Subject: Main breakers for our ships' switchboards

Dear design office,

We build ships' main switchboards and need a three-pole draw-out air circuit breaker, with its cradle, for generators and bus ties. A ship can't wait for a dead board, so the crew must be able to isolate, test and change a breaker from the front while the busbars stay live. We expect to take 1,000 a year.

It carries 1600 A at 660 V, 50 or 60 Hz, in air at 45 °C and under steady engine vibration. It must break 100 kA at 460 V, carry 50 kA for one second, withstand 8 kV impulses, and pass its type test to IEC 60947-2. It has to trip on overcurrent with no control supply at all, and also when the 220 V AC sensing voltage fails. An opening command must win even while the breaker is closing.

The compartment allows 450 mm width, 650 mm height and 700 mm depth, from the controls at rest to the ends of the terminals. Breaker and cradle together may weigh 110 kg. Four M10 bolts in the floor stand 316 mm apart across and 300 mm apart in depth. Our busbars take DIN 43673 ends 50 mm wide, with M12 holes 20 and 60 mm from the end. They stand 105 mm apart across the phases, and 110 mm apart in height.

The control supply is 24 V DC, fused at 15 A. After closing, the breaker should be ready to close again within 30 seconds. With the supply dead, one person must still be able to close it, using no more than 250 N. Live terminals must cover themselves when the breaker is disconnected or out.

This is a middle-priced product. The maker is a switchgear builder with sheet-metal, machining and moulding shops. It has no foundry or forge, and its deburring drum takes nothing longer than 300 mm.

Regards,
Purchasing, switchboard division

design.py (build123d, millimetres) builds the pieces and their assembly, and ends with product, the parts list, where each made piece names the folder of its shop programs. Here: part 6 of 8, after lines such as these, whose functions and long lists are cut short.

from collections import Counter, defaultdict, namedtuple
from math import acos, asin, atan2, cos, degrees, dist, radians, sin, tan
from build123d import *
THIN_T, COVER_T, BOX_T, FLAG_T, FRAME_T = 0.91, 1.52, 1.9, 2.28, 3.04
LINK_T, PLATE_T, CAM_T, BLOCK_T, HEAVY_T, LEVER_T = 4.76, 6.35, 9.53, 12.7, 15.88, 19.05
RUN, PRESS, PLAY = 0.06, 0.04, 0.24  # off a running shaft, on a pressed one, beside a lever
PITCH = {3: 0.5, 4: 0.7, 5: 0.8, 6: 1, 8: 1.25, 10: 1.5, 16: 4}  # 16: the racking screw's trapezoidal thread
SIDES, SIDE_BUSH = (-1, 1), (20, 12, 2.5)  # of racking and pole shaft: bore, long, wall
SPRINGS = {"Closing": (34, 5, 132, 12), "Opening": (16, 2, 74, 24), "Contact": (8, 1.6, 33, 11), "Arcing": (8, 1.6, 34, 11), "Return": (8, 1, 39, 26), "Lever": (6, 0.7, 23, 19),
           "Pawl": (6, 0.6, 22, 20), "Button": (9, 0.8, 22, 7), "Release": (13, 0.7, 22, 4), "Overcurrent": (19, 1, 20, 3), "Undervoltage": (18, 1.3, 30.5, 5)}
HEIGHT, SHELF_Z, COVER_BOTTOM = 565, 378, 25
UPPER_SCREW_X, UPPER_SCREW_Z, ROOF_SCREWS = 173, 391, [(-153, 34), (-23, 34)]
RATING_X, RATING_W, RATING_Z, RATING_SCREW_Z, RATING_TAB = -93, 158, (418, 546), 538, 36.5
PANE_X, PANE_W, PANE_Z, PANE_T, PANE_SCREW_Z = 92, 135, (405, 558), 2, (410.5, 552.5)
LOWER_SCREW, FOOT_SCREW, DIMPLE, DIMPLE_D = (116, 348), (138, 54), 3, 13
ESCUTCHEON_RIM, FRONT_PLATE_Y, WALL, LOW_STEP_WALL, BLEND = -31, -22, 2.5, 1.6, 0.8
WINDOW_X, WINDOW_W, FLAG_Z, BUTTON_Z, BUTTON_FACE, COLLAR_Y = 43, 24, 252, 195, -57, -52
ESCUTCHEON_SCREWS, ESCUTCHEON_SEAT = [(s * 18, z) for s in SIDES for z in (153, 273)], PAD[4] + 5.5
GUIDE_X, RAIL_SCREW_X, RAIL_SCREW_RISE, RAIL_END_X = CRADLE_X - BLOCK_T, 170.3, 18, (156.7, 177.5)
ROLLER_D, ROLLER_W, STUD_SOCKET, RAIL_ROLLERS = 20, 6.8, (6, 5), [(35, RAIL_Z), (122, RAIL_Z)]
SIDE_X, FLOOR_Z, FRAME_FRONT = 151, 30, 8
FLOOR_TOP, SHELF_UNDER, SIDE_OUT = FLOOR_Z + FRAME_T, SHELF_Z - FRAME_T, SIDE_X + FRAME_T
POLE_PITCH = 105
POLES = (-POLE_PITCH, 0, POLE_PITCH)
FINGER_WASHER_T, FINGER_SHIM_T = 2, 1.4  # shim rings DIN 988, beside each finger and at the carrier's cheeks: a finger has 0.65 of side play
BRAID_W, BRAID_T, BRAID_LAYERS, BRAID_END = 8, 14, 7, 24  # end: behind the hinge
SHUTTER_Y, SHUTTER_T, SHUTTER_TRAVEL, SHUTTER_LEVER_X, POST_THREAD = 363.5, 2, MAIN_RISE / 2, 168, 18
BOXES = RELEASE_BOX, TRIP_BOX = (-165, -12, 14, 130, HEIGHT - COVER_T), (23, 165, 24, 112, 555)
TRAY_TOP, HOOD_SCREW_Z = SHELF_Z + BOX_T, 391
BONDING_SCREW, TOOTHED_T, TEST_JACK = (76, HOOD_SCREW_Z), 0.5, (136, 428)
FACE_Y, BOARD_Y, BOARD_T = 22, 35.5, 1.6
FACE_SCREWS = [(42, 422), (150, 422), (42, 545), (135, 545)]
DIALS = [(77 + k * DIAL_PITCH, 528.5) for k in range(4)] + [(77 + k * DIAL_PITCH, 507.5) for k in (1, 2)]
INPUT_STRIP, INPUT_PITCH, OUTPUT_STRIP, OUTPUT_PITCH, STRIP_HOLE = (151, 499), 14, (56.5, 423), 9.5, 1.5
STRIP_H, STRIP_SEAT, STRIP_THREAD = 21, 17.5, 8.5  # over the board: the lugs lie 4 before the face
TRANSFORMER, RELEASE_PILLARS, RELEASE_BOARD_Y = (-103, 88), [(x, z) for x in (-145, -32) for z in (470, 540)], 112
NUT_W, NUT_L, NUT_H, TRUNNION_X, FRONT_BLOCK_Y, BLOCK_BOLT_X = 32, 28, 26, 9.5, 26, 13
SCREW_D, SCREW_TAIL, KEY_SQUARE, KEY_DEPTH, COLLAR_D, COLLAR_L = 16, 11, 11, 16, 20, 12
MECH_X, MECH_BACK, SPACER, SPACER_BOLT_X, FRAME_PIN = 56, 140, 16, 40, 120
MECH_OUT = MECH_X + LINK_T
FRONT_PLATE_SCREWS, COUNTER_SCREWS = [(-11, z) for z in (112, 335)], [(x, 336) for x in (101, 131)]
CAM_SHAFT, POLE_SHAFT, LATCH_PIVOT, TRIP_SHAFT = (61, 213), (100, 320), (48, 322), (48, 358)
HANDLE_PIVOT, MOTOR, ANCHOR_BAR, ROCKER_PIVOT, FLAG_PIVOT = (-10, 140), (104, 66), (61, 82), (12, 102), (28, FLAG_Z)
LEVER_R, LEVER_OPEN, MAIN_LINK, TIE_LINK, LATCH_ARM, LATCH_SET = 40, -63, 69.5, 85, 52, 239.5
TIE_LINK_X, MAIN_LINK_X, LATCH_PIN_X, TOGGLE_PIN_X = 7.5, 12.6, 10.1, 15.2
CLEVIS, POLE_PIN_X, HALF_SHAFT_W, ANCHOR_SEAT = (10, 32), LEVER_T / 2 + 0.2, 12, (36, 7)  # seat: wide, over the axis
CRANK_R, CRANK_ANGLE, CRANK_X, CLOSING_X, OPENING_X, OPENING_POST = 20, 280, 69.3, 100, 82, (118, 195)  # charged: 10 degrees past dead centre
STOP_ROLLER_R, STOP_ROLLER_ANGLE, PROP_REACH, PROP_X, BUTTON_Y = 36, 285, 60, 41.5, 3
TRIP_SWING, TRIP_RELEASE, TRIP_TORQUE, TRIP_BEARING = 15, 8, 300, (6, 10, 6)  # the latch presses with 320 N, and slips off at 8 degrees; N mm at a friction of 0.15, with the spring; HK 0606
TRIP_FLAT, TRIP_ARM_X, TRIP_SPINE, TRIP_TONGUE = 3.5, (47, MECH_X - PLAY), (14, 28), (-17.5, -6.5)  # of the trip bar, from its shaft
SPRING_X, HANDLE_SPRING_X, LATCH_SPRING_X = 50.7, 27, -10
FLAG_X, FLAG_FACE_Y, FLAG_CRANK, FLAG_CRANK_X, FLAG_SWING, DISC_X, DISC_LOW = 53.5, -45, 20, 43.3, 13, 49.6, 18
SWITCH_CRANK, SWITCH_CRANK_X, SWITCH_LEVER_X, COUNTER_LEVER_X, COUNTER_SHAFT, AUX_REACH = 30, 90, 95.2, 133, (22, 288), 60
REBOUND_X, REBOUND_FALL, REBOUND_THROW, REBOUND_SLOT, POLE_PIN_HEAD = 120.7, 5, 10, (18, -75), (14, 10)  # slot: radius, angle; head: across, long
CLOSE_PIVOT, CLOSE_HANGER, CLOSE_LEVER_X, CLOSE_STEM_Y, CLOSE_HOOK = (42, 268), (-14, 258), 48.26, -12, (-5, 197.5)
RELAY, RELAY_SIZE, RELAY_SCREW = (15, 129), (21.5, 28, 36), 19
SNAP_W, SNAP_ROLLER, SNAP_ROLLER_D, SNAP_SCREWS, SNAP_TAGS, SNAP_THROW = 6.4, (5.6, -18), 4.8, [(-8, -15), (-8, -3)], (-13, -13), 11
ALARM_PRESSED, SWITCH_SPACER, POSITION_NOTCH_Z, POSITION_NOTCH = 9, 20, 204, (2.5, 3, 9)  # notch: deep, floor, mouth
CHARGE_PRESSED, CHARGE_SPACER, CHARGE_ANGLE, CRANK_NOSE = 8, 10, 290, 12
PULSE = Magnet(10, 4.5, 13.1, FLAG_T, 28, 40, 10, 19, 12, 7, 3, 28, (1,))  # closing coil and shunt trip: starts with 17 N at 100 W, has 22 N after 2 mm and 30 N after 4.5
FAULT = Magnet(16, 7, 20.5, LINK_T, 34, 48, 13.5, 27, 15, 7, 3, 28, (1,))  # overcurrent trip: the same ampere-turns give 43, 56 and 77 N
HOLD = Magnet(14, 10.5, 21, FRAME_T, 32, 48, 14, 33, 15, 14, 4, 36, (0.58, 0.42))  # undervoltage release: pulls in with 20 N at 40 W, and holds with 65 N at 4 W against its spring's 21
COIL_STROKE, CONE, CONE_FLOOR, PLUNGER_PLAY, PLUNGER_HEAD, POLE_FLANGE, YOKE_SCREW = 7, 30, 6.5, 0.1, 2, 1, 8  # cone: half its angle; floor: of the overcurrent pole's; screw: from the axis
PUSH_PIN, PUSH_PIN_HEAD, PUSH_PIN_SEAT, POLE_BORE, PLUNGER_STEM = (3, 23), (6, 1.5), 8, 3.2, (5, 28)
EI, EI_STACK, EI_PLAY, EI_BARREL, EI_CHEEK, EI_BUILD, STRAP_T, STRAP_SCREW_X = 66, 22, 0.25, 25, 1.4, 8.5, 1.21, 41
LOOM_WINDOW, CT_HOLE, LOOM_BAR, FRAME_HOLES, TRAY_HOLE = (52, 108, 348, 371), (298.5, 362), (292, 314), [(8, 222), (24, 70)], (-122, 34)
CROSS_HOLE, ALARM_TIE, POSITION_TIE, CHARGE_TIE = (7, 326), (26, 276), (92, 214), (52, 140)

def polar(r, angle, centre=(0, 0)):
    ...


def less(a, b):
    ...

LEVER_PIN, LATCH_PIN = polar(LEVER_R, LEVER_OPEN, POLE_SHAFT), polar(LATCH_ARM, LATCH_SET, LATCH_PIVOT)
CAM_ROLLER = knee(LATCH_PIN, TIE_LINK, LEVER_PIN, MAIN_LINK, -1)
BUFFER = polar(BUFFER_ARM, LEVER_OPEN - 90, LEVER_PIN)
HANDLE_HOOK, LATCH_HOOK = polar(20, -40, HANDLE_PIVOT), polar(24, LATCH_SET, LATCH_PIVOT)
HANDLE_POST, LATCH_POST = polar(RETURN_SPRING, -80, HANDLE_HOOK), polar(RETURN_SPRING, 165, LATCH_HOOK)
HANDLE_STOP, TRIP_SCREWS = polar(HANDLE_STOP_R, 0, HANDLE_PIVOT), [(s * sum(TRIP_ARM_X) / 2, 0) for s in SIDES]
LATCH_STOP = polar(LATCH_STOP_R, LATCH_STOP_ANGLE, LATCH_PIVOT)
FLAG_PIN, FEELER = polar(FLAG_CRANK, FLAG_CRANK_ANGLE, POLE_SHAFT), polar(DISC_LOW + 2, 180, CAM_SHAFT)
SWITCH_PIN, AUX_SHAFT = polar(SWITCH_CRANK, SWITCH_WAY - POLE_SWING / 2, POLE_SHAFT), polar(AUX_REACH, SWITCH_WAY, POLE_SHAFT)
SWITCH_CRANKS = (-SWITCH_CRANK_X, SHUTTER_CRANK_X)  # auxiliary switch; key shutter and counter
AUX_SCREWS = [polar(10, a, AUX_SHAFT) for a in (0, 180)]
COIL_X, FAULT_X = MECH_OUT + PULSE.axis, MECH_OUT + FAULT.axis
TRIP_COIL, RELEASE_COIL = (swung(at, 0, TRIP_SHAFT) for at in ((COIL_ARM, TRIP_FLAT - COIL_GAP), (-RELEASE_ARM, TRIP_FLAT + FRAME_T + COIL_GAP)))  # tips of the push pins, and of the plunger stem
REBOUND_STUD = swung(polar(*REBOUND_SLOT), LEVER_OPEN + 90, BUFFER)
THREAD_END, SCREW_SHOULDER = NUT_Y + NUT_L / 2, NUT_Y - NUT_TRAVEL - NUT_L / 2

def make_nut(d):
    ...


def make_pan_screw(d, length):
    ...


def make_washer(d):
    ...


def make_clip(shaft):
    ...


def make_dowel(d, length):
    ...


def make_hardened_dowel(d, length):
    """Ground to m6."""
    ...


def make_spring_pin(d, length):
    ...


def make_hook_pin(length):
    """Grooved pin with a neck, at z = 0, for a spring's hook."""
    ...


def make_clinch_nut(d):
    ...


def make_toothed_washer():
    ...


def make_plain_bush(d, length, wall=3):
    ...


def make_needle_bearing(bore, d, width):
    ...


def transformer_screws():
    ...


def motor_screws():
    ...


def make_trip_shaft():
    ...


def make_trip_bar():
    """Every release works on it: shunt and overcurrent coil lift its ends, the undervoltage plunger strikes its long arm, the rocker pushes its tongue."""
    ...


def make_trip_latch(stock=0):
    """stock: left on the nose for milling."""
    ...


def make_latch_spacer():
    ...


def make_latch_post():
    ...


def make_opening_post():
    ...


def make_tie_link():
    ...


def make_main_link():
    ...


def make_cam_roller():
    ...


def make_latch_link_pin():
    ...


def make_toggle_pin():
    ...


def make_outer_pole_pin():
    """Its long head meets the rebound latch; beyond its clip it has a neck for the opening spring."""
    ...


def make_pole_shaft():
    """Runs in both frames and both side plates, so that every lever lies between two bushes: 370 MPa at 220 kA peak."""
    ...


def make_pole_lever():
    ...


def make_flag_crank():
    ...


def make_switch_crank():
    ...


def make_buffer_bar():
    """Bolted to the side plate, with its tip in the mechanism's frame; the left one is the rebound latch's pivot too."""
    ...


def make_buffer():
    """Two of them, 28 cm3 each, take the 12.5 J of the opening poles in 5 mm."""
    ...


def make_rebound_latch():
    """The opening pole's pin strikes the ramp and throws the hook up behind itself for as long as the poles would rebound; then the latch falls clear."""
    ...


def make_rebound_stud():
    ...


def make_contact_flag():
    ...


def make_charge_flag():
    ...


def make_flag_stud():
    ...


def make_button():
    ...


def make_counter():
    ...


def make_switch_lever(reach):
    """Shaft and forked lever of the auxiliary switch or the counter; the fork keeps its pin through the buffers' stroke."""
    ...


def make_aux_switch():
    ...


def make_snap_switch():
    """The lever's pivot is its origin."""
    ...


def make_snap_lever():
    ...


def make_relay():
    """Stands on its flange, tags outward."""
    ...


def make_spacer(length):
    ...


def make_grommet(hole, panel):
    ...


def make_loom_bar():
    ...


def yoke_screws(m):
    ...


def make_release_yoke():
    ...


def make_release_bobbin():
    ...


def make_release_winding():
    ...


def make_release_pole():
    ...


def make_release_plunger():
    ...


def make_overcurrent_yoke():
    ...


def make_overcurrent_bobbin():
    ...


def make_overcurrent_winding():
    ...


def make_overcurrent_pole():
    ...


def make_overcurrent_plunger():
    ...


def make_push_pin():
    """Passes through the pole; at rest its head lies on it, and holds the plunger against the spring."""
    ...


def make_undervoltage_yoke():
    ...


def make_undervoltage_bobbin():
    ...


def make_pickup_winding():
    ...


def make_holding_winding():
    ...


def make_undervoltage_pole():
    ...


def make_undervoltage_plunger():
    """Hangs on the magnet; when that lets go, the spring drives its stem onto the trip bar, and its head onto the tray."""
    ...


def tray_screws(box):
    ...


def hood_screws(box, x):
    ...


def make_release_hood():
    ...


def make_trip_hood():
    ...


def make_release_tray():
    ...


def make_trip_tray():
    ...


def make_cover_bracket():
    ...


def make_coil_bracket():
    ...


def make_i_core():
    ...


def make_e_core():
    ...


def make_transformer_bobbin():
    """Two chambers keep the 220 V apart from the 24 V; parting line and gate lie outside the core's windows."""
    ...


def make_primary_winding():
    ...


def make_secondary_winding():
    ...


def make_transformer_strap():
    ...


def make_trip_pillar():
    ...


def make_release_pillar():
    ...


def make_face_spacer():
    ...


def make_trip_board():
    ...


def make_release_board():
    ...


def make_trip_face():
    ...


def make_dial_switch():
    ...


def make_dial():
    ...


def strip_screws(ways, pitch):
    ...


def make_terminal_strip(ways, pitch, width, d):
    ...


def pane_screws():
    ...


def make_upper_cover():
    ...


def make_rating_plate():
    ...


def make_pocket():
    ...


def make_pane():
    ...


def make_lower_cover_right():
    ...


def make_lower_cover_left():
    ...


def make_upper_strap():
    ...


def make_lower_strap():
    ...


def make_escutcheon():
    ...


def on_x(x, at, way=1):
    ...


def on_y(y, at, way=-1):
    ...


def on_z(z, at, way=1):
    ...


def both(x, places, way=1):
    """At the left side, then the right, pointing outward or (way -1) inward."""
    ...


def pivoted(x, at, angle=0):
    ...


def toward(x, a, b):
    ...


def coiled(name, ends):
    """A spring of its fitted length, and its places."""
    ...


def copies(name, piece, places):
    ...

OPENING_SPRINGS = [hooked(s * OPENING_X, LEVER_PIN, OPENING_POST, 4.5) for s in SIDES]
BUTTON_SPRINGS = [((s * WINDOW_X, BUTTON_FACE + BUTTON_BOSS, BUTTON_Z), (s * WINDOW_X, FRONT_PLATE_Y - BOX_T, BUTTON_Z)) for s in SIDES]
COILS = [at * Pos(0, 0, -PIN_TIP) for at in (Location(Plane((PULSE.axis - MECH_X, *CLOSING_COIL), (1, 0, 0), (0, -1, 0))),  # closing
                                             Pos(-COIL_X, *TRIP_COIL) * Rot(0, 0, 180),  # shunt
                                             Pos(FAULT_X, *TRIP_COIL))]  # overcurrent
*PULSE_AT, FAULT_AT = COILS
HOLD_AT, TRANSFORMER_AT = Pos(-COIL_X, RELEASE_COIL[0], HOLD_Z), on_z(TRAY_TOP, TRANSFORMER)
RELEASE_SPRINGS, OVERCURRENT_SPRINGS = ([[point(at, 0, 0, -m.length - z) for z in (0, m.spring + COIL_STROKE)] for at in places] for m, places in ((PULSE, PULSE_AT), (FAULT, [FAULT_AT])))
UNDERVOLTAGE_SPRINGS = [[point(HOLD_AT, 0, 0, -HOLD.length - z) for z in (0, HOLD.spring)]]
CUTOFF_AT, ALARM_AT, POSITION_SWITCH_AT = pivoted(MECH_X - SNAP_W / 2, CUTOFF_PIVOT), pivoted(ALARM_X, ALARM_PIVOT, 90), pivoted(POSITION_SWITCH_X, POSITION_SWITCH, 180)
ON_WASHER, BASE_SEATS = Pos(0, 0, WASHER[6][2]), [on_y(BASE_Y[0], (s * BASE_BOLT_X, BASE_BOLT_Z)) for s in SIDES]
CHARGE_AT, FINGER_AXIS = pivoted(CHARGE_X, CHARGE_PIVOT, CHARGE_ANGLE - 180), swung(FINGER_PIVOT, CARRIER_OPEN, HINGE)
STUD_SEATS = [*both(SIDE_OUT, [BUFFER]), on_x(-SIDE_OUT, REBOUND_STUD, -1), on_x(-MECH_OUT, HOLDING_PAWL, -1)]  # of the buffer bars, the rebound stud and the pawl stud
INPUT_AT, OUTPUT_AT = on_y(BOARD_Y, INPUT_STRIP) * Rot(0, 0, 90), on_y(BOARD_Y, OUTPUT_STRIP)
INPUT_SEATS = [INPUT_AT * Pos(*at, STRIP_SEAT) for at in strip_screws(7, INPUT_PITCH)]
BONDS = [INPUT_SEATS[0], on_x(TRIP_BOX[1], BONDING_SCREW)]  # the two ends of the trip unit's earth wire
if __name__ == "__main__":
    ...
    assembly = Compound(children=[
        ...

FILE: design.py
        pivoted(0, TRIP_SHAFT) * make_trip_shaft(),  # Trip shaft-1
        *copies("Trip bearing", make_needle_bearing(*TRIP_BEARING), both(MECH_X, [TRIP_SHAFT])),  # Trip bearing
        pivoted(0, TRIP_SHAFT) * make_trip_bar(),  # Trip bar-1
        *copies("Trip bar screw", make_pan_screw(3, 10), [pivoted(0, TRIP_SHAFT) * on_z(TRIP_FLAT + FRAME_T, at) for at in TRIP_SCREWS]),  # Trip bar screw
        pivoted(0, LATCH_PIVOT) * make_trip_latch(),  # Trip latch-1
        on_x(-FRAME_PIN / 2, LATCH_PIVOT) * make_hardened_dowel(10, FRAME_PIN),  # Latch pin-1
        on_x(-FRAME_PIN / 2, LATCH_STOP) * make_hardened_dowel(8, FRAME_PIN),  # Latch stop-1
        *copies("Latch spacer", make_latch_spacer(), both(0, [LATCH_PIVOT])),  # Latch spacer
        on_x(LATCH_SPRING_X, LATCH_HOOK, -1) * make_hook_pin(16),  # Latch hook pin-1
        on_x(-MECH_X, LATCH_POST) * make_latch_post(),  # Latch post-1
        *copies("Tie link", make_tie_link(), [toward(s * TIE_LINK_X, LATCH_PIN, CAM_ROLLER) for s in SIDES]),  # Tie link
        *copies("Main link", make_main_link(), [toward(s * MAIN_LINK_X, CAM_ROLLER, LEVER_PIN) for s in SIDES]),  # Main link
        on_x(0, CAM_ROLLER) * make_cam_roller(),  # Cam roller-1
        on_x(-LATCH_PIN_X, LATCH_PIN) * make_latch_link_pin(),  # Latch link pin-1
        *copies("Toggle pin", make_toggle_pin(), [on_x(-TOGGLE_PIN_X, at) for at in (CAM_ROLLER, LEVER_PIN)]),  # Toggle pin
        *copies("Toggle clip", make_clip(10), [on_x(TOGGLE_PIN_X, CAM_ROLLER), on_x(TOGGLE_PIN_X, LEVER_PIN) * Rot(0, 0, 180), on_x(LATCH_PIN_X, LATCH_PIN)]),  # Toggle clip
        pivoted(0, POLE_SHAFT, LEVER_OPEN) * make_pole_shaft(),  # Pole shaft-1
        *copies("Pole bush", make_plain_bush(*SIDE_BUSH), both(FLAG_CRANK_X + CAM_T / 2 + PLAY, [POLE_SHAFT])),  # Pole bush
        *copies("Pole lever", make_pole_lever(), [pivoted(x, POLE_SHAFT, LEVER_OPEN) for x in POLES]),  # Pole lever
        *copies("Pole lever pin", make_spring_pin(6, 30), [pivoted(x, POLE_SHAFT, LEVER_OPEN) for x in POLES]),  # Pole lever pin
        *copies("Outer pole pin", make_outer_pole_pin(), both(POLE_PITCH + POLE_PIN_X, [LEVER_PIN], -1)),  # Outer pole pin
        *copies("Outer pole clip", make_clip(10), both(POLE_PITCH - POLE_PIN_X, [LEVER_PIN], -1)),  # Outer pole clip
        *copies("Opening post", make_opening_post(), both(MECH_OUT, [OPENING_POST])),  # Opening post
        *copies("Opening spring", *coiled("Opening", OPENING_SPRINGS)),  # Opening spring
        *copies("Buffer bar", make_buffer_bar(), both(SIDE_X, [BUFFER], -1)),  # Buffer bar
        *copies("Buffer", make_buffer(), both(0, [BUFFER])),  # Buffer
        on_x(LINK_T / 2 + PLAY - REBOUND_X, BUFFER) * make_washer(12),  # Buffer washer-1
        toward(-REBOUND_X, BUFFER, LEVER_PIN) * make_rebound_latch(),  # Rebound latch-1
        on_x(-SIDE_X, REBOUND_STUD) * make_rebound_stud(),  # Rebound stud-1
        *copies("Stud washer", make_washer(6), STUD_SEATS),  # Stud washer
        *copies("Stud nut", make_nut(6), [at * ON_WASHER for at in STUD_SEATS]),  # Stud nut
        on_x(LINK_T / 2 + PLAY - REBOUND_X, REBOUND_STUD) * Rot(0, 0, -90) * make_clip(8),  # Rebound clip-1
        *copies("Flag crank", make_flag_crank(), [pivoted(s * FLAG_CRANK_X, POLE_SHAFT, LEVER_OPEN) for s in SIDES]),  # Flag crank
        *copies("Flag crank pin", make_spring_pin(4, 32), [pivoted(s * FLAG_CRANK_X, POLE_SHAFT, LEVER_OPEN) for s in SIDES]),  # Flag crank pin
        *copies("Flag driver", make_dowel(4, 16), both(FLAG_X + FLAG_T, [FLAG_PIN], -1)),  # Flag driver
        pivoted(0, FLAG_PIVOT) * make_contact_flag(),  # Contact flag-1
        pivoted(0, FLAG_PIVOT) * make_charge_flag(),  # Charge flag-1
        on_x(-FLAG_X - FLAG_T, FEELER) * make_dowel(4, 6),  # Feeler-1
        *copies("Flag stud", make_flag_stud(), both(MECH_X, [FLAG_PIVOT], -1)),  # Flag stud
        *copies("Flag clip", make_clip(8), both(FLAG_X - PLAY, [FLAG_PIVOT], -1)),  # Flag clip
        *copies("Button", make_button(), [on_y(BUTTON_FACE, (s * WINDOW_X, BUTTON_Z), 1) for s in SIDES]),  # Button
        on_y(CLOSE_STEM_Y, (-WINDOW_X, BUTTON_Z)) * make_dowel(6, 40),  # Close stem-1
        on_y(BUTTON_Y, (WINDOW_X, BUTTON_Z)) * make_dowel(6, 55),  # Button stem-1
        *copies("Button spring", *coiled("Button", BUTTON_SPRINGS)),  # Button spring
        *copies("Release yoke", make_release_yoke(), PULSE_AT),  # Release yoke
        *copies("Release bobbin", make_release_bobbin(), PULSE_AT),  # Release bobbin
        *copies("Release winding", make_release_winding(), PULSE_AT),  # Release winding
        *copies("Release pole", make_release_pole(), PULSE_AT),  # Release pole
        *copies("Release plunger", make_release_plunger(), [at * Pos(0, 0, -COIL_STROKE) for at in PULSE_AT]),  # Release plunger
        FAULT_AT * make_overcurrent_yoke(),  # Overcurrent yoke-1
        FAULT_AT * make_overcurrent_bobbin(),  # Overcurrent bobbin-1
        FAULT_AT * make_overcurrent_winding(),  # Overcurrent winding-1
        FAULT_AT * make_overcurrent_pole(),  # Overcurrent pole-1
        FAULT_AT * Pos(0, 0, -COIL_STROKE) * make_overcurrent_plunger(),  # Overcurrent plunger-1
        *copies("Overcurrent spring", *coiled("Overcurrent", OVERCURRENT_SPRINGS)),  # Overcurrent spring
        *copies("Push pin", make_push_pin(), COILS),  # Push pin
        *copies("Release spring", *coiled("Release", RELEASE_SPRINGS)),  # Release spring
        *copies("Solenoid screw", make_pan_screw(3, 8), [at * on_x(-m.axis - LINK_T, hole, -1) for at, m in zip(COILS, (PULSE, PULSE, FAULT)) for hole in yoke_screws(m)]),  # Solenoid screw
        *copies("Switch crank", make_switch_crank(), [pivoted(x, POLE_SHAFT, LEVER_OPEN) for x in SWITCH_CRANKS]),  # Switch crank
        *copies("Switch crank pin", make_spring_pin(4, 32), [pivoted(x, POLE_SHAFT, LEVER_OPEN) for x in SWITCH_CRANKS]),  # Switch crank pin
        on_x(CAM_T / 2 - SWITCH_CRANK_X, SWITCH_PIN, -1) * make_dowel(4, 12),  # Switch driver-1
        pivoted(0, AUX_SHAFT) * make_aux_switch(),  # Auxiliary switch-1
        toward(-SWITCH_LEVER_X, AUX_SHAFT, SWITCH_PIN) * Rot(0, 180, 0) * make_switch_lever(AUX_REACH),  # Auxiliary lever-1
        *copies("Auxiliary screw", make_pan_screw(4, 8), [on_x(-SIDE_OUT, at, -1) for at in AUX_SCREWS]),  # Auxiliary screw
        Location() * make_counter(),  # Counter-1
        toward(COUNTER_LEVER_X, COUNTER_SHAFT, SWITCH_PIN) * Rot(0, 180, 0) * make_switch_lever(dist(POLE_SHAFT, COUNTER_SHAFT)),  # Counter lever-1
        *copies("Counter screw", make_pan_screw(3, 6), [on_y(COVER_T + DIMPLE, at) for at in COUNTER_SCREWS]),  # Counter screw
        CUTOFF_AT * make_snap_switch(),  # Motor switch-1
        CUTOFF_AT * make_snap_lever(),  # Motor switch lever-1
        *copies("Motor switch screw", make_pan_screw(3, 10), [CUTOFF_AT * on_x(-SNAP_W / 2, at, -1) for at in SNAP_SCREWS]),  # Motor switch screw
        ALARM_AT * make_snap_switch(),  # Alarm switch-1
        ALARM_AT * Rot(-ALARM_PRESSED, 0, 0) * make_snap_lever(),  # Alarm switch lever-1
        CHARGE_AT * make_snap_switch(),  # Charge switch-1
        CHARGE_AT * Rot(-CHARGE_PRESSED, 0, 0) * make_snap_lever(),  # Charge switch lever-1
        *copies("Charge spacer", make_spacer(CHARGE_SPACER), [CHARGE_AT * on_x(SNAP_W / 2, at) for at in SNAP_SCREWS]),  # Charge spacer
        *copies("Charge switch screw", make_pan_screw(3, 20), [CHARGE_AT * on_x(-SNAP_W / 2, at, -1) for at in SNAP_SCREWS]),  # Charge switch screw
        pivoted(-MECH_OUT, RELAY) * make_relay(),  # Anti-pump relay-1
        *copies("Relay screw", make_pan_screw(3, 6), [on_x(-MECH_OUT - 2, polar(s * RELAY_SCREW, 90, RELAY), -1) for s in SIDES]),  # Relay screw
        POSITION_SWITCH_AT * make_snap_switch(),  # Interlock switch-1
        POSITION_SWITCH_AT * make_snap_lever(),  # Interlock switch lever-1
        *copies("Switch spacer", make_spacer(SWITCH_SPACER), [place * on_x(-SNAP_W / 2, at, -1) for place in (POSITION_SWITCH_AT, ALARM_AT) for at in SNAP_SCREWS]),  # Switch spacer
        *copies("Switch screw", make_pan_screw(3, 30), [place * on_x(SNAP_W / 2, at) for place in (POSITION_SWITCH_AT, ALARM_AT) for at in SNAP_SCREWS]),  # Switch screw
        *copies("Frame grommet", make_grommet(12, LINK_T), [on_x(-MECH_X, at, -1) for at in FRAME_HOLES] + both(MECH_X, [CROSS_HOLE])),  # Frame grommet
        on_x(SIDE_X, CT_HOLE) * make_grommet(18, FRAME_T),  # Side grommet-1
        pivoted(0, LOOM_BAR) * make_loom_bar(),  # Loom bar-1

        Location() * make_release_tray(),  # Release tray-1
        Location() * make_release_hood(),  # Release hood-1
        Location() * make_trip_tray(),  # Trip tray-1
        Location() * make_trip_hood(),  # Trip hood-1
        *copies("Tray screw", make_pan_screw(5, 8), [on_z(TRAY_TOP, at) for box in BOXES for at in tray_screws(box)]),  # Tray screw
        *copies("Tray nut", make_clinch_nut(5), [on_z(SHELF_UNDER, at, -1) for box in BOXES for at in tray_screws(box)]),  # Tray nut
        *copies("Hood screw", make_pan_screw(4, 6), [on_x(x, at, s) for box in BOXES for x, s in zip(box, SIDES) for at in hood_screws(box, x)]),  # Hood screw
        *copies("Hood nut", make_clinch_nut(4), [on_x(x - 2 * s * BOX_T, at, -s) for box in BOXES for x, s in zip(box, SIDES) for at in hood_screws(box, x)]),  # Hood nut
        *copies("Cover bracket", make_cover_bracket(), [Pos(s * TRIP_BOX[1], 0, UPPER_SCREW_Z) * Rot(0, 90 - 90 * s, 0) for s in SIDES]),  # Cover bracket
        on_z(SHELF_Z, TRAY_HOLE) * make_grommet(12, BOX_T),  # Tray grommet-1
        Pos(-COIL_X - HOLD.axis, RELEASE_COIL[0], TRAY_TOP) * Rot(0, 0, 180) * make_coil_bracket(),  # Coil bracket-1
        HOLD_AT * make_undervoltage_yoke(),  # Undervoltage yoke-1
        HOLD_AT * make_undervoltage_bobbin(),  # Undervoltage bobbin-1
        HOLD_AT * make_pickup_winding(),  # Pickup winding-1
        HOLD_AT * make_holding_winding(),  # Holding winding-1
        HOLD_AT * make_undervoltage_pole(),  # Undervoltage pole-1
        HOLD_AT * make_undervoltage_plunger(),  # Undervoltage plunger-1
        Pos(-COIL_X, *RELEASE_COIL) * make_dowel(*PLUNGER_STEM),  # Plunger stem-1
        *copies("Undervoltage spring", *coiled("Undervoltage", UNDERVOLTAGE_SPRINGS)),  # Undervoltage spring
        *copies("Undervoltage screw", make_pan_screw(4, 6), [HOLD_AT * on_x(-HOLD.axis - BOX_T, hole, -1) for hole in yoke_screws(HOLD)]),  # Undervoltage screw
        TRANSFORMER_AT * make_e_core(),  # E core-1
        TRANSFORMER_AT * make_i_core(),  # I core-1
        TRANSFORMER_AT * make_transformer_bobbin(),  # Transformer bobbin-1
        TRANSFORMER_AT * make_primary_winding(),  # Primary winding-1
        TRANSFORMER_AT * make_secondary_winding(),  # Secondary winding-1
        TRANSFORMER_AT * make_transformer_strap(),  # Transformer strap-1
        *copies("Transformer screw", make_pan_screw(4, 6), [on_z(TRAY_TOP + STRAP_T, at) for at in transformer_screws()]),  # Transformer screw
        *copies("Transformer nut", make_clinch_nut(4), [on_z(SHELF_Z, at, -1) for at in transformer_screws()]),  # Transformer nut
        *copies("Release pillar", make_release_pillar(), [on_y(RELEASE_BOX[3] - BOX_T, at) for at in RELEASE_PILLARS]),  # Release pillar
        on_y(RELEASE_BOARD_Y + BOARD_T, (0, 0)) * make_release_board(),  # Release board-1
        *copies("Release board screw", make_pan_screw(3, 6), [on_y(RELEASE_BOARD_Y, at) for at in RELEASE_PILLARS]),  # Release board screw
        *copies("Trip pillar", make_trip_pillar(), [on_y(TRIP_BOX[3] - BOX_T, at) for at in FACE_SCREWS]),  # Trip pillar
        *copies("Pillar screw", make_pan_screw(3, 6), [on_y(box[3], at, 1) for box, places in zip(BOXES, (RELEASE_PILLARS, FACE_SCREWS)) for at in places]),  # Pillar screw
        on_y(BOARD_Y + BOARD_T, (0, 0)) * make_trip_board(),  # Trip board-1
        *copies("Face spacer", make_face_spacer(), [on_y(BOARD_Y, at) for at in FACE_SCREWS]),  # Face spacer
        Location() * make_trip_face(),  # Trip face-1
        *copies("Face screw", make_pan_screw(3, 20), [on_y(FACE_Y, at) for at in FACE_SCREWS]),  # Face screw
        *copies("Dial switch", make_dial_switch(), [on_y(BOARD_Y, at) for at in DIALS]),  # Dial switch
        *copies("Dial", make_dial(), [on_y(BOARD_Y, at) for at in DIALS]),  # Dial
        INPUT_AT * make_terminal_strip(7, INPUT_PITCH, 13, 4),  # Input strip-1
        OUTPUT_AT * make_terminal_strip(2, OUTPUT_PITCH, 10, 3),  # Output strip-1
        *copies("Input screw", make_pan_screw(4, 6), [BONDS[0] * Pos(0, 0, TOOTHED_T), *INPUT_SEATS[1:]]),  # Input screw
        *copies("Toothed washer", make_toothed_washer(), BONDS),  # Toothed washer
        BONDS[1] * Pos(0, 0, TOOTHED_T) * make_pan_screw(4, 8),  # Bonding screw-1
        on_x(TRIP_BOX[1] - 2 * BOX_T, BONDING_SCREW, -1) * make_clinch_nut(4),  # Bonding nut-1
        *copies("Output screw", make_pan_screw(3, 6), [OUTPUT_AT * Pos(*at, STRIP_SEAT) for at in strip_screws(2, OUTPUT_PITCH)]),  # Output screw

        Location() * make_upper_cover(),  # Upper cover-1
        *copies("Upper cover nut", make_clinch_nut(4), [on_y(COVER_T + BOX_T, (s * UPPER_SCREW_X, UPPER_SCREW_Z), 1) for s in SIDES]),  # Upper cover nut
        *copies("Roof nut", make_clinch_nut(4), [on_z(RELEASE_BOX[4] - BOX_T, at, -1) for at in ROOF_SCREWS]),  # Roof nut
        Pos(RATING_X, 0, 0) * make_pocket(),  # Pocket-1
        Pos(RATING_X, 0, 0) * make_rating_plate(),  # Rating plate-1
        Pos(PANE_X, 0, 0) * make_pane(),  # Pane-1
        *copies("Plate screw", make_pan_screw(4, 6), [on_y(-THIN_T, (RATING_X, RATING_SCREW_Z)), *[on_y(-PANE_T, at) for at in pane_screws()]]),  # Plate screw
        *copies("Clinch nut", make_clinch_nut(4), [on_y(COVER_T, at, 1) for at in (*pane_screws(), (RATING_X, RATING_SCREW_Z))]),  # Clinch nut
        Location() * make_lower_cover_left(),  # Lower cover left-1
        Location() * make_lower_cover_right(),  # Lower cover right-1
        Location() * make_upper_strap(),  # Upper strap-1
        Location() * make_lower_strap(),  # Lower strap-1
        *copies("Lower cover screw", make_pan_screw(5, 8), [on_y(DIMPLE, (s * LOWER_SCREW[0], LOWER_SCREW[1])) for s in SIDES]),  # Lower cover screw
        *copies("Lower cover nut", make_clinch_nut(5), [on_y(COVER_T + DIMPLE + FRAME_T, (s * LOWER_SCREW[0], LOWER_SCREW[1]), 1) for s in SIDES]),  # Lower cover nut
        *copies("Cover screw", make_pan_screw(4, 6), [on_y(-TOOTHED_T, (s * x, z)) for x, z in (FOOT_SCREW, (UPPER_SCREW_X, UPPER_SCREW_Z)) for s in SIDES] + [on_z(HEIGHT, at) for at in ROOF_SCREWS]),  # Cover screw
        *copies("Earthing washer", make_toothed_washer(), [on_y(0, (s * x, z)) for x, z in (FOOT_SCREW, (UPPER_SCREW_X, UPPER_SCREW_Z)) for s in SIDES]),  # Earthing washer
        Location() * make_escutcheon(),  # Escutcheon-1
        *copies("Escutcheon screw", make_pan_screw(4, 35), [on_y(ESCUTCHEON_SEAT, at) for at in ESCUTCHEON_SCREWS]),  # Escutcheon screw
        *copies("Escutcheon nut", make_clinch_nut(4), [on_y(FRONT_PLATE_Y, at, 1) for at in ESCUTCHEON_SCREWS]),  # Escutcheon nut
    ])


    # Pieces: material, finish and names of what is made; what is bought

    ZINC, PALE_ZINC, DULL_ZINC, OILED = "#9c8b55 zinc", "#d3d3bf zinc", "#6e6763 zinc", "blackened steel"
    GREY, BLACK, RED = "#cfd4d0 paint", "#1c1d22 plastic", "#b4281e paint"
    MADE = [
        ("mild steel S235", ZINC, "Cradle base, Base bow, Cradle side left, Cradle side right, Guide bar, Stop block, Wheel guide, Rail end, Shutter lever, Leaf clamp, Floor, Shelf, "
                                  "Side plate left, Side plate right, Side latch, Front block, Rear block, Thrust bar, Overcurrent yoke, "
                                  "Interlock crank, Mechanism frame left, Mechanism frame right, Frame spacer, Guide pin, Charge disc, Pawl carrier, "
                                  "Motor block, Trip rocker, Trip bar, Flag crank, Switch crank, Chute bar, Close lever, Close tongue"),
        ("mild steel S235", PALE_ZINC, "Top rail, Top beam"),
        ("structural steel S355", ZINC, "Rail, Handle link, Motor rod, Tie link, Main link, Spring crank, Pole lever, Racking pin, Keeper, Fixing lug, "
                                        "Racking shaft, Racking crank, Racking bell crank, Racking fork"),

        ("structural steel S355", DULL_ZINC, "Handle"),
        ("mild steel S235", DULL_ZINC, "Handle hub, Handle arm, Stop arm"),
        ("stainless steel 304", "stainless steel", "Cross member, Contact carrier, Cluster frame"),
        ("free-cutting steel 11SMnPb30", ZINC, "Rail tie, Shutter post, Shutter stud, Shutter rest, Shutter pin, Side latch stud, Slide stud, Finger pin, Inner sleeve, Outer sleeve, Crank spacer, Spring head, "
                                               "Spring cup, Lever stud, Latch spacer, Latch post, Opening post, Flag stud, Release pillar, Trip pillar, Face spacer, Side latch rest, Rebound stud, "
                                               "Close lever stud, Tongue stud"),
        ("free-cutting steel 11SMnPb30", "nickel", "Release pole, Release plunger, Overcurrent pole, Overcurrent plunger, Undervoltage pole, Undervoltage plunger"),
        ("brass C360", "brass", "Push pin, Housing insert, CT insert, Cluster bush"),
        ("brass C260", "brass", "Contact shim"),
        ("steel C45", ZINC, "Rail roller, Rail stud, Wheel stud, Racking screw, Stop collar, Guide rod, Anchor bar, Handle stop"),
        ("alloy steel 42CrMo4", OILED, "Cam shaft, Pole shaft, Trip shaft, Eccentric, Crank stud, Stop roller, Cam roller, Pawl pin, Pawl stud, Arm pin, "
                                       "Latch link pin, Toggle pin, Outer pole pin, Interlock roller, Hinge pin, Rod pin, Finger stop, Buffer bar"),
        ("case-hardening steel 16MnCr5", OILED, "Closing cam, Ratchet, Pawl, Prop, Trip latch, Rebound latch, Stop roller stud"),
        ("steel DC01", ZINC, "Front plate, Key shutter, Arc runner, Front runner, Splitter, Release yoke, Undervoltage yoke, Transformer strap"),
        ("steel DC01", PALE_ZINC, "Release tray, Release hood, Trip tray, Trip hood, Cover bracket, Coil bracket"),
        ("steel DC01", GREY, "Upper cover, Pocket, Lower cover left, Lower cover right, Upper strap, Lower strap"),
        ("steel DC01", "#dfe2dc paint", "Rating plate, Contact flag, Charge flag"),
        ("aluminium 5052-H32", "#2b2b2e anodised aluminium", "Trip face, Position flag"),
        ("copper ETP", "silver", "Terminal, Upper conductor, Lower conductor, Arcing block, Main finger, Arcing finger, Cluster finger, Earth blade"),
        ("copper CuCr1Zr", "silver", "Earth leaf"),
        ("silver contact AgNi", "silver", "Main tip, Fixed main tip"),
        ("tungsten-copper contact", "copper", "Arcing tip, Fixed arcing tip"),
        ("brass C260", "silver", "Control strip"),
        ("phosphor bronze", "silver", "Control leaf"),
        ("bronze CuSn12", "bronze", "Racking nut"),
        ("BMC", "#3a3f4a plastic", "Terminal base, Pole housing, Pole barrier, Chute body, Chute cap"),
        ("GPO-3 laminate", "#9c3a2c plastic", "Shutter, Rod shield, Chute wall, Loom bar"),
        ("G10 laminate", "#b8bf8c plastic", "Push rod, Spring seat"),
        ("bakelite", "#3b261c plastic", "Control socket, Control tongue"),
        ("vulcanised fibre", "#b5685c plastic", "Baffle"),
        ("vulcanised fibre", "#cdbfb2 plastic", "Divider"),
        ("bakelite", BLACK, "Grip"),
        ("PC-ABS V0", BLACK, "Escutcheon"),
        ("PC-ABS V0", "#c9ccc6 plastic", "Button"),
        ("PBT-GF30 V0", BLACK, "CT case"),
        ("PA6 V0", "#e6e2d3 plastic", "Release bobbin, Overcurrent bobbin, Undervoltage bobbin, Transformer bobbin"),
        ("electrical steel M400-50A", "steel", "E core, I core"),
        ("grain-oriented electrical steel", "steel", "CT core"),
        ("copper winding", "copper", "CT winding, Release winding, Overcurrent winding, Pickup winding, Holding winding, Primary winding, Secondary winding"),
        ("cast epoxy", BLACK, "CT potting"),
        ("acrylic", "clear", "Pane"),
        ("rubber PU", "#b98a2e rubber", "Buffer"),
        ("FR4", "#1f5c36 plastic", "Trip board, Release board")]
    # Each switching shakes the breaker: the screws, studs and nuts of frames, rollers, mechanism and poles are set with thread locker.
    # The two red fixing screws are of class 12.9, each with a nut of class 12 locked on it; they are tightened once the breaker is connected, and taken out before it is racked.
    BOUGHT = {
        "ISO4017 M6x10": "Side bolt, Beam bolt, Top rail bolt, Keeper bolt", "ISO4017 M6x12": "Block bolt, Floor bolt, Shelf bolt",
        "ISO4017 M6x16": "Base bolt", "ISO4017 M6x20": "Terminal base bolt", "ISO4017 M6x25": "Stop bolt",
        "ISO4017 M8x16": "Cross member bolt", "ISO4017 M8x20": "Tie bolt, Earth bolt", "ISO4017 M8x35": "Housing bolt", "STUD M6x16": "Jaw stud", "STUD M6x20": "Blade stud",
        "ISO4032 M8": "Earth nut, Handle stop nut, Fixing nut", "ISO7089 M8": "Earth washer, Handle stop washer, Fixing washer", "ISO4762 M8x35": "Fixing screw",
        "ISO4032 M6": "Base nut, Stop nut, Rail screw nut, Stud nut, Jaw nut, Blade nut",
        "ISO4032 M10": "Wheel nut", "ISO7089 M12": "Wheel washer, Buffer washer",
        "ISO4762 M4x12": "Cluster screw", "ISO4762 M4x20": "Motor screw", "ISO4762 M5x12": "Runner screw", "ISO4762 M6x12": "Spacer screw", "ISO4762 M5x20": "Chute screw", "ISO4762 M6x140": "Chute bolt",
        "ISO4762 M6x25": "Terminal screw, Conductor screw", "ISO7089 M6": "Terminal base washer, Terminal washer, Conductor washer, Stud washer, Blade washer, Cap washer",
        "ISO7089 M5": "Chute washer", "ISO7380 M5x8": "Floor screw", "ISO7380 M5x12": "Thrust bolt", "ISO4026 M4x5": "Set screw", "TAPPING 3.5x16": "Cap screw", "TAPPING 3.5x25": "Barrier screw",
        "ISO7045 M3x8": "Solenoid screw", "ISO7045 M3x10": "Seat screw, Motor switch screw, Trip bar screw", "ISO7045 M3x20": "Face screw, Charge switch screw", "ISO7045 M3x30": "Switch screw",
        "ISO7045 M3x6": "Leaf screw, Strip screw, Counter screw, Release board screw, Pillar screw, Output screw, Relay screw",
        "ISO7045 M4x6": "Hood screw, Transformer screw, Undervoltage screw, Input screw, Cover screw, Plate screw",
        "ISO7045 M4x8": "Auxiliary screw, Bonding screw", "ISO7045 M4x10": "Socket screw", "ISO7045 M4x16": "CT screw", "ISO7045 M4x20": "Tongue screw", "ISO7045 M4x35": "Escutcheon screw",
        "ISO7045 M5x8": "Front plate screw, Tray screw, Lower cover screw", "ISO7045 M6x16": "Rail screw",
        "DIN6799 6": "Shutter clip, Shutter lever clip, Side latch clip, Stop roller clip, Pawl clip, Pawl stud clip, Arm clip, Lever clip, Flag clip, Slide clip, Interlock clip, Rebound clip, Close clip",
        "DIN6799 8": "Toggle clip, Outer pole clip",
        "ISO2338 4x6": "Feeler", "ISO2338 4x12": "Switch driver", "ISO2338 4x18": "Slide driver", "ISO2338 4x16": "Flag driver", "ISO2338 4x20": "Prop stop",
        "ISO2338 5x28": "Plunger stem", "ISO2338 8x16": "Trunnion", "ISO2338 12x120": "Handle pin",
        "INSERT M4x8": "Socket insert", "INSERT M3x7": "Leaf insert, Strip insert",
        "CLINCH M4": "Clinch nut, Escutcheon nut, Tongue nut, Hood nut, Transformer nut, Bonding nut, Upper cover nut, Roof nut", "CLINCH M5": "Floor nut, Tray nut, Lower cover nut",
        "CLINCH M6": "Top rail nut, Terminal base nut, Shelf nut, Beam nut"}
    STEEL_PINS = {
        "hardened dowel pin DIN 6325 8 x 120": "Latch stop", "hardened dowel pin DIN 6325 10 x 120": "Latch pin", "half-length grooved pin ISO 8745 6 x 55": "Button stem",
        "half-length grooved pin ISO 8745 6 x 40": "Close stem", "slotted spring pin ISO 8752 3 x 16": "Grip pin", "slotted spring pin ISO 8752 4 x 32": "Flag crank pin, Switch crank pin",
        "slotted spring pin ISO 8752 5 x 20": "Collar pin", "slotted spring pin ISO 8752 5 x 28": "Crank cross pin", "slotted spring pin ISO 8752 6 x 30": "Pole lever pin",
        "slotted spring pin ISO 8752 6 x 12": "Side pin", "slotted spring pin ISO 8752 8 x 16": "Thrust pin",
        "grooved pin with neck DIN 1469 4 x 12": "Pawl hook pin, Handle hook pin, Lever hook pin, Frame hook pin", "grooved pin with neck DIN 1469 4 x 16": "Carrier hook pin, Latch hook pin",
        "grooved pin with neck DIN 1469 4 x 20": "Holding hook pin", "grooved pin with neck DIN 1469 4 x 35": "Handle post"}

    def tapped(d, *holes):
        return [{"male": False, "d": d, "pitch": PITCH[d], "from": a, "to": b} for a, b in holes]

    def threaded(d, start, end):
        return [{"male": True, "d": d, "pitch": PITCH[d], "from": (0, 0, start), "to": (0, 0, end)}]

    def unit(name, material, finish, grams, **more):
        return {"bought": name, "material": material, "finish": finish, "grams": grams, **more}

    GEAR_MOTOR, SWITCH = "charging motor, 24 V DC 2.8 A, with planetary gearbox 100:1, 42 across, 60 rpm, 5 N m, keyed shaft 8", "rotary code switch 10 x 10, seven detents, 24 V 0.1 A"
    COUNTER, SNAP_SWITCH = "mechanical stroke counter, five digits, stroke 25 degrees", "changeover snap switch with roller lever, 22 x 10 x 6.4, 30 V DC 5 A"
    AUXILIARY = "rotary auxiliary switch, five changeovers and two coil contacts, 250 V 5 A, throw 45 degrees, with a 20-way header"
    pieces = {
        **{name: {"folder": name.lower().replace(" ", "_"), "material": material, "finish": finish} for material, finish, names in MADE for name in names.split(", ")},
        **{name: {"bought": size} for size, names in BOUGHT.items() for name in names.split(", ")},
        **{name: {"bought": size, "material": "steel", "finish": OILED} for size, names in STEEL_PINS.items() for name in names.split(", ")},
        **{f"{name} washer": unit("toothed lock washer DIN 6797 A 4.3", "steel", "zinc steel", 0.1) for name in ("Toothed", "Earthing")},  # on the covers they bite through the paint
        **{name: unit("flanged sintered bush 16 x 22 x 16, flange 28 x 3", "bronze", "bronze", 23.6) for name in ("Cam bush", "Eccentric bush")},
        "Side bush": unit("flanged sintered bush 20 x 25 x 12, flange 30 x 2.5", "bronze", "bronze", 17.5),
        "Pole bush": unit("sintered bush 20 x 25 x 12", "bronze", "bronze", 14),
        "Motor bush": unit("sintered bush 16 x 22 x 12", "bronze", "bronze", 14),
        "Trip bearing": unit("drawn cup needle roller bearing HK 0606, 6 x 10 x 6", "steel", "steel", 1.5),
        "Stop bearing": unit("drawn cup needle roller bearing HK 0808, 8 x 12 x 8", "steel", "steel", 2.7),
        "Motor key": unit("parallel key DIN6885 A 3 x 3 x 16, steel C45", "steel C45", "bright steel", 1.08),
        "Motor": unit(GEAR_MOTOR, "steel", "zinc steel", 690, threads=tapped(4, *[((*at, 0), (*at, -8)) for at in motor_screws()])),
        "Motor shaft": unit(GEAR_MOTOR, "steel", "steel", 11.8),
        "Counter": unit(COUNTER, "plastic", BLACK, 45, threads=tapped(3, *[[(x, COVER_T + DIMPLE + FRAME_T + y, z) for y in (0, 2)] for x, z in COUNTER_SCREWS])),
        "Counter lever": unit(COUNTER, "steel", "zinc steel", 9),
        "Auxiliary switch": unit(AUXILIARY, "plastic", BLACK, 110, threads=tapped(4, *[[(x - SIDE_X, *less(at, AUX_SHAFT)) for x in (0, 8)] for at in AUX_SCREWS])),
        "Auxiliary lever": unit(AUXILIARY, "steel", "zinc steel", 6),
        **{f"{name} switch": unit(SNAP_SWITCH, "plastic", BLACK, 3) for name in ("Motor", "Alarm", "Interlock", "Charge")},
        **{f"{name} switch lever": unit(SNAP_SWITCH, "steel", "steel", 0.5) for name in ("Motor", "Alarm", "Interlock", "Charge")},
        **{f"{name} spacer": unit(f"aluminium round spacer M3 x {long}, plain, outside 6", "aluminium", "aluminium", 0.055 * long) for name, long in (("Switch", SWITCH_SPACER), ("Charge", CHARGE_SPACER))},
        **{f"{name} braid": unit(f"flexible connector 80 mm2, {BRAID_LAYERS} layers of flat copper braid {BRAID_W} wide, ends pressed solid", "woven copper webbing", "copper", 60) for name in ("Main", "Arcing")},
        "Anti-pump relay": unit("flange-mounted relay, two changeovers 30 V DC 10 A, coil 24 V DC 0.9 W", "plastic", BLACK, 40),
        **{f"Finger {name}": unit(f"shim ring DIN 988 12 x 18 x {t}", "steel", "steel", 1.1 * t) for name, t in (("washer", FINGER_WASHER_T), ("shim", FINGER_SHIM_T))},
        **{f"{name} grommet": unit(f"cable grommet, hole {hole}, for a wall of {wall}", "rubber", "black rubber", 1.5) for name, hole, wall in (("Frame", 12, 5), ("Side", 18, 3), ("Tray", 12, 2))},
        "Dial switch": unit(SWITCH, "plastic", BLACK, 1.2),
        "Dial": unit(SWITCH, "plastic", "#b4281e plastic", 0.4),
        "Input strip": unit("barrier terminal strip, 7 ways at 14, 600 V 30 A", "plastic", BLACK, 38, threads=tapped(4, *[((*at, STRIP_SEAT), (*at, STRIP_SEAT - STRIP_THREAD)) for at in strip_screws(7, INPUT_PITCH)])),
        "Output strip": unit("barrier terminal strip, 2 ways at 9.5, 300 V 15 A", "plastic", BLACK, 6, threads=tapped(3, *[((*at, STRIP_SEAT), (*at, STRIP_SEAT - STRIP_THREAD)) for at in strip_screws(2, OUTPUT_PITCH)]))}
    for name in (*SPRINGS, "Cluster"):
        pieces[f"{name} spring"] = {"folder": f"{name.lower()}_spring", "material": "spring steel", "finish": OILED}
    pieces |= {"Wheel": pieces["Rail roller"], "Finger pivot": pieces["Hinge pin"]}
    for name in ("Rail screw", "Fixing screw"):
        pieces[name]["finish"] = RED
    pieces["Escutcheon screw"]["finish"] = OILED
    for name in ("Control leaf", "Cluster spring"):
        pieces[name]["flexible"] = True
    pieces["Racking screw"]["threads"] = threaded(SCREW_D, SCREW_SHOULDER + 1.5 * PITCH[SCREW_D], THREAD_END)
    pieces["Racking nut"]["threads"] = tapped(16, ((0, -NUT_L / 2, 0), (0, NUT_L / 2, 0)))
    pieces["Rail stud"]["threads"] = threaded(10, -3, -12)
    pieces["Guide bar"]["threads"] = tapped(10, *[((0, y, 0), (BLOCK_T, y, 0)) for y, _ in RAIL_ROLLERS]) + tapped(
        6, *[[(RAIL_SCREW_X - GUIDE_X, y, s * RAIL_SCREW_RISE) for y in (0, 14)] for s in SIDES])
    pieces["Shutter post"]["threads"] = threaded(6, 0, -POST_THREAD)

    count = Counter(copy.label for copy in assembly.children)

    def every(names, k=0, lots=1):
        """The copies of these pieces, or those of the k-th of so many sides, poles or bars; a single copy or group stands for itself."""
        found = []
        for name in names.split(", "):
            n = count[name] or 1
            found += [f"{name}-{i + 1}" for i in range(k * n // lots, (k + 1) * n // lots)] if name in pieces else [name]
        return found

    # Bodies and joins

    HANDS, PHASES, RELEASES = (list(enumerate(names)) for names in (("left", "right"), "RST", ("closing", "shunt", "overcurrent")))

    def of_release(k, *names):
        """The copies of these pieces in the k-th release magnet."""
        return [every(f"Release {name}, Overcurrent {name}")[k] for name in names]

    bodies = {
        "cradle": every("Cradle base, Base bow, Cradle side left, Cradle side right, Base bolt, Base nut, Top rail, Top rail bolt, Guide bar, Stop block, Stop bolt, Stop nut, "
                        "Rail roller, Rail stud, Earth leaf, Leaf clamp, Jaw stud, Jaw nut, Earth bolt, Earth washer, Earth nut, Terminal base, Terminal base bolt, "
                        "Terminal base washer, Terminal, Terminal washer, Terminal screw, Shutter post, Shutter clip, Shutter stud, Shutter rest, Shutter lever clip, "
                        "Control socket, Socket insert, Socket screw, Leaf insert, Control leaf, Leaf screw, Top rail nut, Terminal base nut, Wheel guide, Keeper, Keeper bolt"),
        "rails": every("Rail, Rail end, Rail tie, Tie bolt"),
        "shutter": every("Shutter"),
        "racking screw": every("Racking screw, Stop collar, Collar pin"),
        "racking nut": every("Racking nut, Trunnion"),
        "racking shaft": every("Racking shaft, Racking crank, Racking bell crank, Racking fork, Racking pin, Slide driver-1, Interlock crank, Interlock roller, Interlock clip"),
        "position flag": every("Position flag"),
        "key shutter": every("Key shutter"),
        "cam shaft": every("Cam shaft, Closing cam, Inner sleeve, Ratchet, Outer sleeve, Charge disc, Stop roller stud, Stop roller, Stop bearing, Stop roller clip, Spring crank, Crank cross pin, "
                           "Crank stud, Crank spacer"),
        "anchor bar": every("Anchor bar, Spring cup, Closing spring"),
        "handle": every("Handle, Grip, Grip pin, Handle hub, Handle arm, Stop arm, Handle hook pin, Arm pin, Arm clip"),
        "handle link": every("Handle link"),
        "motor": every("Motor shaft, Eccentric, Motor key, Set screw"),
        "motor rod": every("Motor rod"),
        "prop": every("Prop, Lever hook pin-1"),
        "close lever": every("Close lever, Tongue stud, Close clip-2"),
        "close tongue": every("Close tongue, Lever hook pin-4"),
        "close button": every("Button-1, Close stem"),
        "open button": every("Button-2, Button stem"),
        "trip rocker": every("Trip rocker, Lever hook pin-2"),
        "trip shaft": every("Trip shaft, Trip bar, Trip bar screw, Lever hook pin-3"),
        "trip latch": every("Trip latch, Latch hook pin, Latch link pin, Toggle clip-3"),
        "tie link": every("Tie link, Cam roller, Toggle pin-1, Toggle clip-1"),
        "main link": every("Main link"),
        "pole shaft": every("Pole shaft, Pole lever, Pole lever pin, Toggle pin-2, Toggle clip-2, Outer pole pin, Outer pole clip, Flag crank, Flag crank pin, Flag driver, "
                            "Switch crank, Switch crank pin, Switch driver, Slide driver-2"),
        "auxiliary switch": every("Auxiliary lever"),
        "counter": every("Counter lever"),
        "motor switch": every("Motor switch lever"),
        "alarm switch": every("Alarm switch lever"),
        "charge switch": every("Charge switch lever"),
        "interlock switch": every("Interlock switch lever"),
        "rebound latch": every("Rebound latch"),
        "contact flag": every("Contact flag"),
        "charge flag": every("Charge flag, Feeler"),
        "undervoltage coil": every("Undervoltage plunger, Plunger stem")}
    for k, side in HANDS:
        bodies |= {f"{side} {body}": every(names, k, 2) for body, names in (
            ("rail screw", "Rail screw, Rail screw nut"), ("fixing screw", "Fixing screw, Fixing nut, Fixing washer"), ("side latch", "Side latch, Finger pin"),
            ("shutter lever", "Shutter lever"), ("spring rod", "Spring head, Guide rod"))}
    for k, phase in PHASES:
        bodies |= {f"{body} {phase}": every(names, k, 3) for body, names in (
            ("carrier", "Contact carrier, Spring seat, Seat screw, Rod pin, Finger pivot, Finger washer, Finger shim, Finger stop, Contact spring, Arcing spring"), ("push rod", "Push rod"),
            ("main fingers", "Main finger, Main tip"), ("arcing finger", "Arcing finger, Arcing tip"), ("shield", "Rod shield"))}
    bodies |= {f"{name} carrier": every("Pawl carrier, Pawl pin, Pawl clip, Carrier hook pin", k, 2) for k, name in enumerate(("hand", "motor"))}
    bodies |= {f"{name} pawl": every("Pawl, Pawl hook pin", k, 3) for k, name in enumerate(("hand", "motor", "holding"))}
    bodies |= {f"{name} coil": of_release(k, "plunger") + every("Push pin", k, 3) for k, name in RELEASES}
    bodies |= {f"dial {k + 1}": every("Dial", k, len(DIALS)) for k in range(len(DIALS))}
    placed = {copy for body in bodies.values() for copy in body}
    bodies["breaker"] = [copy for copy in every(", ".join(pieces)) if copy not in placed]

    def joined(how, *pairs):
        """Each copy of the first to its share of the second."""
        found = []
        for first, second in pairs:
            a, b = every(first), every(second)
            n = max(len(a), len(b))
            found += [[a[k * len(a) // n], b[k * len(b) // n], how] for k in range(n)]
        return found

    CRADLE_SIDES, SIDE_PLATES = "Cradle side left, Cradle side right", "Side plate left, Side plate right"
    LEFT_FRAME, RIGHT_FRAME = "Mechanism frame left", "Mechanism frame right"
    FRAMES = f"{LEFT_FRAME}, {RIGHT_FRAME}"
    # Sheet is welded to sheet by spots, all else by seams. Spring pins, grooved pins, clinch nuts and studs stand under press
    joins = [
        *joined("weld", ("Base bow", "Cradle base"), ("Guide bar", CRADLE_SIDES), ("Stop block", CRADLE_SIDES), ("Rail end", "Rail"), ("Fixing lug", SIDE_PLATES),
                ("Racking crank, Racking bell crank, Racking fork, Interlock crank", "Racking shaft"), ("Handle, Handle arm, Stop arm", "Handle hub"), ("Guide pin", "Front plate"),
                ("Racking pin", "Racking crank, Racking bell crank"), ("Wheel guide", CRADLE_SIDES),
                ("Cover bracket", "Release hood, Trip hood"), ("Coil bracket", "Release tray"), ("Pocket", "Upper cover"), ("Upper strap, Lower strap", "Lower cover left")),
        *joined("braze", ("Main tip", "Main finger"), ("Arcing tip", "Arcing finger"), ("Fixed main tip", "Upper conductor"), ("Arcing block", "Upper conductor"),
                ("Fixed arcing tip", "Arcing block"), *[(f"{kind} braid", end) for kind in ("Main", "Arcing") for end in ("Lower conductor", f"{kind} finger")]),
        *joined("press", ("Shutter stud", CRADLE_SIDES), ("Shutter rest", CRADLE_SIDES), *[(name, SIDE_PLATES) for name in ("Side latch stud", "Side latch rest", "Shutter pin", "Side bush", "Side pin", "Slide stud", "Buffer bar")],
                ("Finger pin", "Side latch"), ("Trunnion", "Racking nut"), ("Jaw stud", "Cradle base"), ("Finger pivot", "Contact carrier"), ("Tongue stud", "Close lever"),
                ("Hinge pin", "Lower conductor"), ("Finger stop", "Contact carrier"), ("Rod pin", "Contact carrier"), ("Toggle pin-1", "Tie link"), ("Toggle pin-2", "Pole lever-2"),
                *[(name, FRAMES) for name in ("Cam bush", "Pole bush", "Trip bearing", "Lever stud", "Flag stud", "Opening post", "Handle pin", "Latch pin", "Latch stop")],
                ("Pawl stud, Holding hook pin, Frame hook pin-1, Frame hook pin-4, Latch post, Prop stop, Close lever stud", LEFT_FRAME),
                ("Eccentric bush, Handle stop, Handle post, Frame hook pin-2, Frame hook pin-3", RIGHT_FRAME),
                ("Thrust pin", f"{FRAMES}, Shelf, Shelf"), ("Thrust pin", "Thrust bar"), ("Side pin", "Shelf, Shelf, Cross member, Shelf, Shelf, Cross member"),
                ("Motor bush", "Motor block"), ("Stop bearing", "Stop roller"), ("Stop roller stud", "Ratchet-1"), ("Crank stud", "Spring crank"), ("Guide rod", "Spring head"),
                ("Pawl hook pin", "Pawl"), ("Carrier hook pin", "Pawl carrier"), ("Handle hook pin", "Stop arm"), ("Lever hook pin", "Prop, Trip rocker, Trip bar, Close tongue"), ("Latch hook pin", "Trip latch"),
                *[(pin, name) for pin, *names in (("Crank cross pin", "Spring crank", "Cam shaft"), ("Pole lever pin", "Pole lever", "Pole shaft"), ("Flag crank pin", "Flag crank", "Pole shaft"),
                                                  ("Switch crank pin", "Switch crank", "Pole shaft"), ("Collar pin", "Stop collar", "Racking screw"), ("Grip pin", "Handle")) for name in names],
                ("Flag driver", "Flag crank"), ("Switch driver, Slide driver-2", "Switch crank"), ("Slide driver-1", "Racking crank"), ("Feeler", "Charge flag"), ("Close stem, Button stem", "Button"),
                *[(f"{kind} pole", f"{kind} {name}") for kind in ("Release", "Overcurrent", "Undervoltage") for name in ("yoke", "bobbin")],
                ("Push pin", "Release plunger, Overcurrent plunger"), ("Plunger stem", "Undervoltage plunger"), ("Rebound stud, Blade stud", "Side plate left"),
                ("Clinch nut", "Upper cover"), ("Escutcheon nut", "Front plate"), ("Top rail nut", "Top rail"),
                ("Terminal base nut", CRADLE_SIDES), ("Beam nut", SIDE_PLATES), ("Floor nut", "Floor"), ("Shelf nut, Tray nut, Lower cover nut", "Shelf"),
                ("Tongue nut", "Top beam"), ("Hood nut", "Release tray, Trip tray"), ("Transformer nut", "Release tray"), ("Bonding nut", "Trip tray"), ("Roof nut", "Release hood"),
                ("Upper cover nut", "Cover bracket")),
        *joined("snap", ("Cluster spring", "Cluster finger")),  # pushed in flat, a leaf springs in behind the lips of its two fingers
        *joined("overmould", ("Control socket", "Socket insert"), ("Control socket", "Leaf insert"), ("Control tongue", "Strip insert"), ("Pole housing", "Housing insert"), ("Pole housing", "CT insert")),
        *joined("glue", ("CT potting", "CT case"), ("CT potting", "CT winding"), ("Buffer", "Buffer bar"), ("Grip", "Handle"), ("I core", "E core"),
                ("Release winding, Overcurrent winding", "Release bobbin, Overcurrent bobbin"),
                ("Pickup winding, Holding winding", "Undervoltage bobbin"), ("Primary winding, Secondary winding", "Transformer bobbin")),  # coils: by their varnish
        *joined("solder", ("Dial switch, Input strip, Output strip", "Trip board"))]

    # Motion

    LEFT, RIGHT, FRONT, REAR, UP, DOWN = (-1, 0, 0), (1, 0, 0), (0, -1, 0), (0, 1, 0), (0, 0, 1), (0, 0, -1)
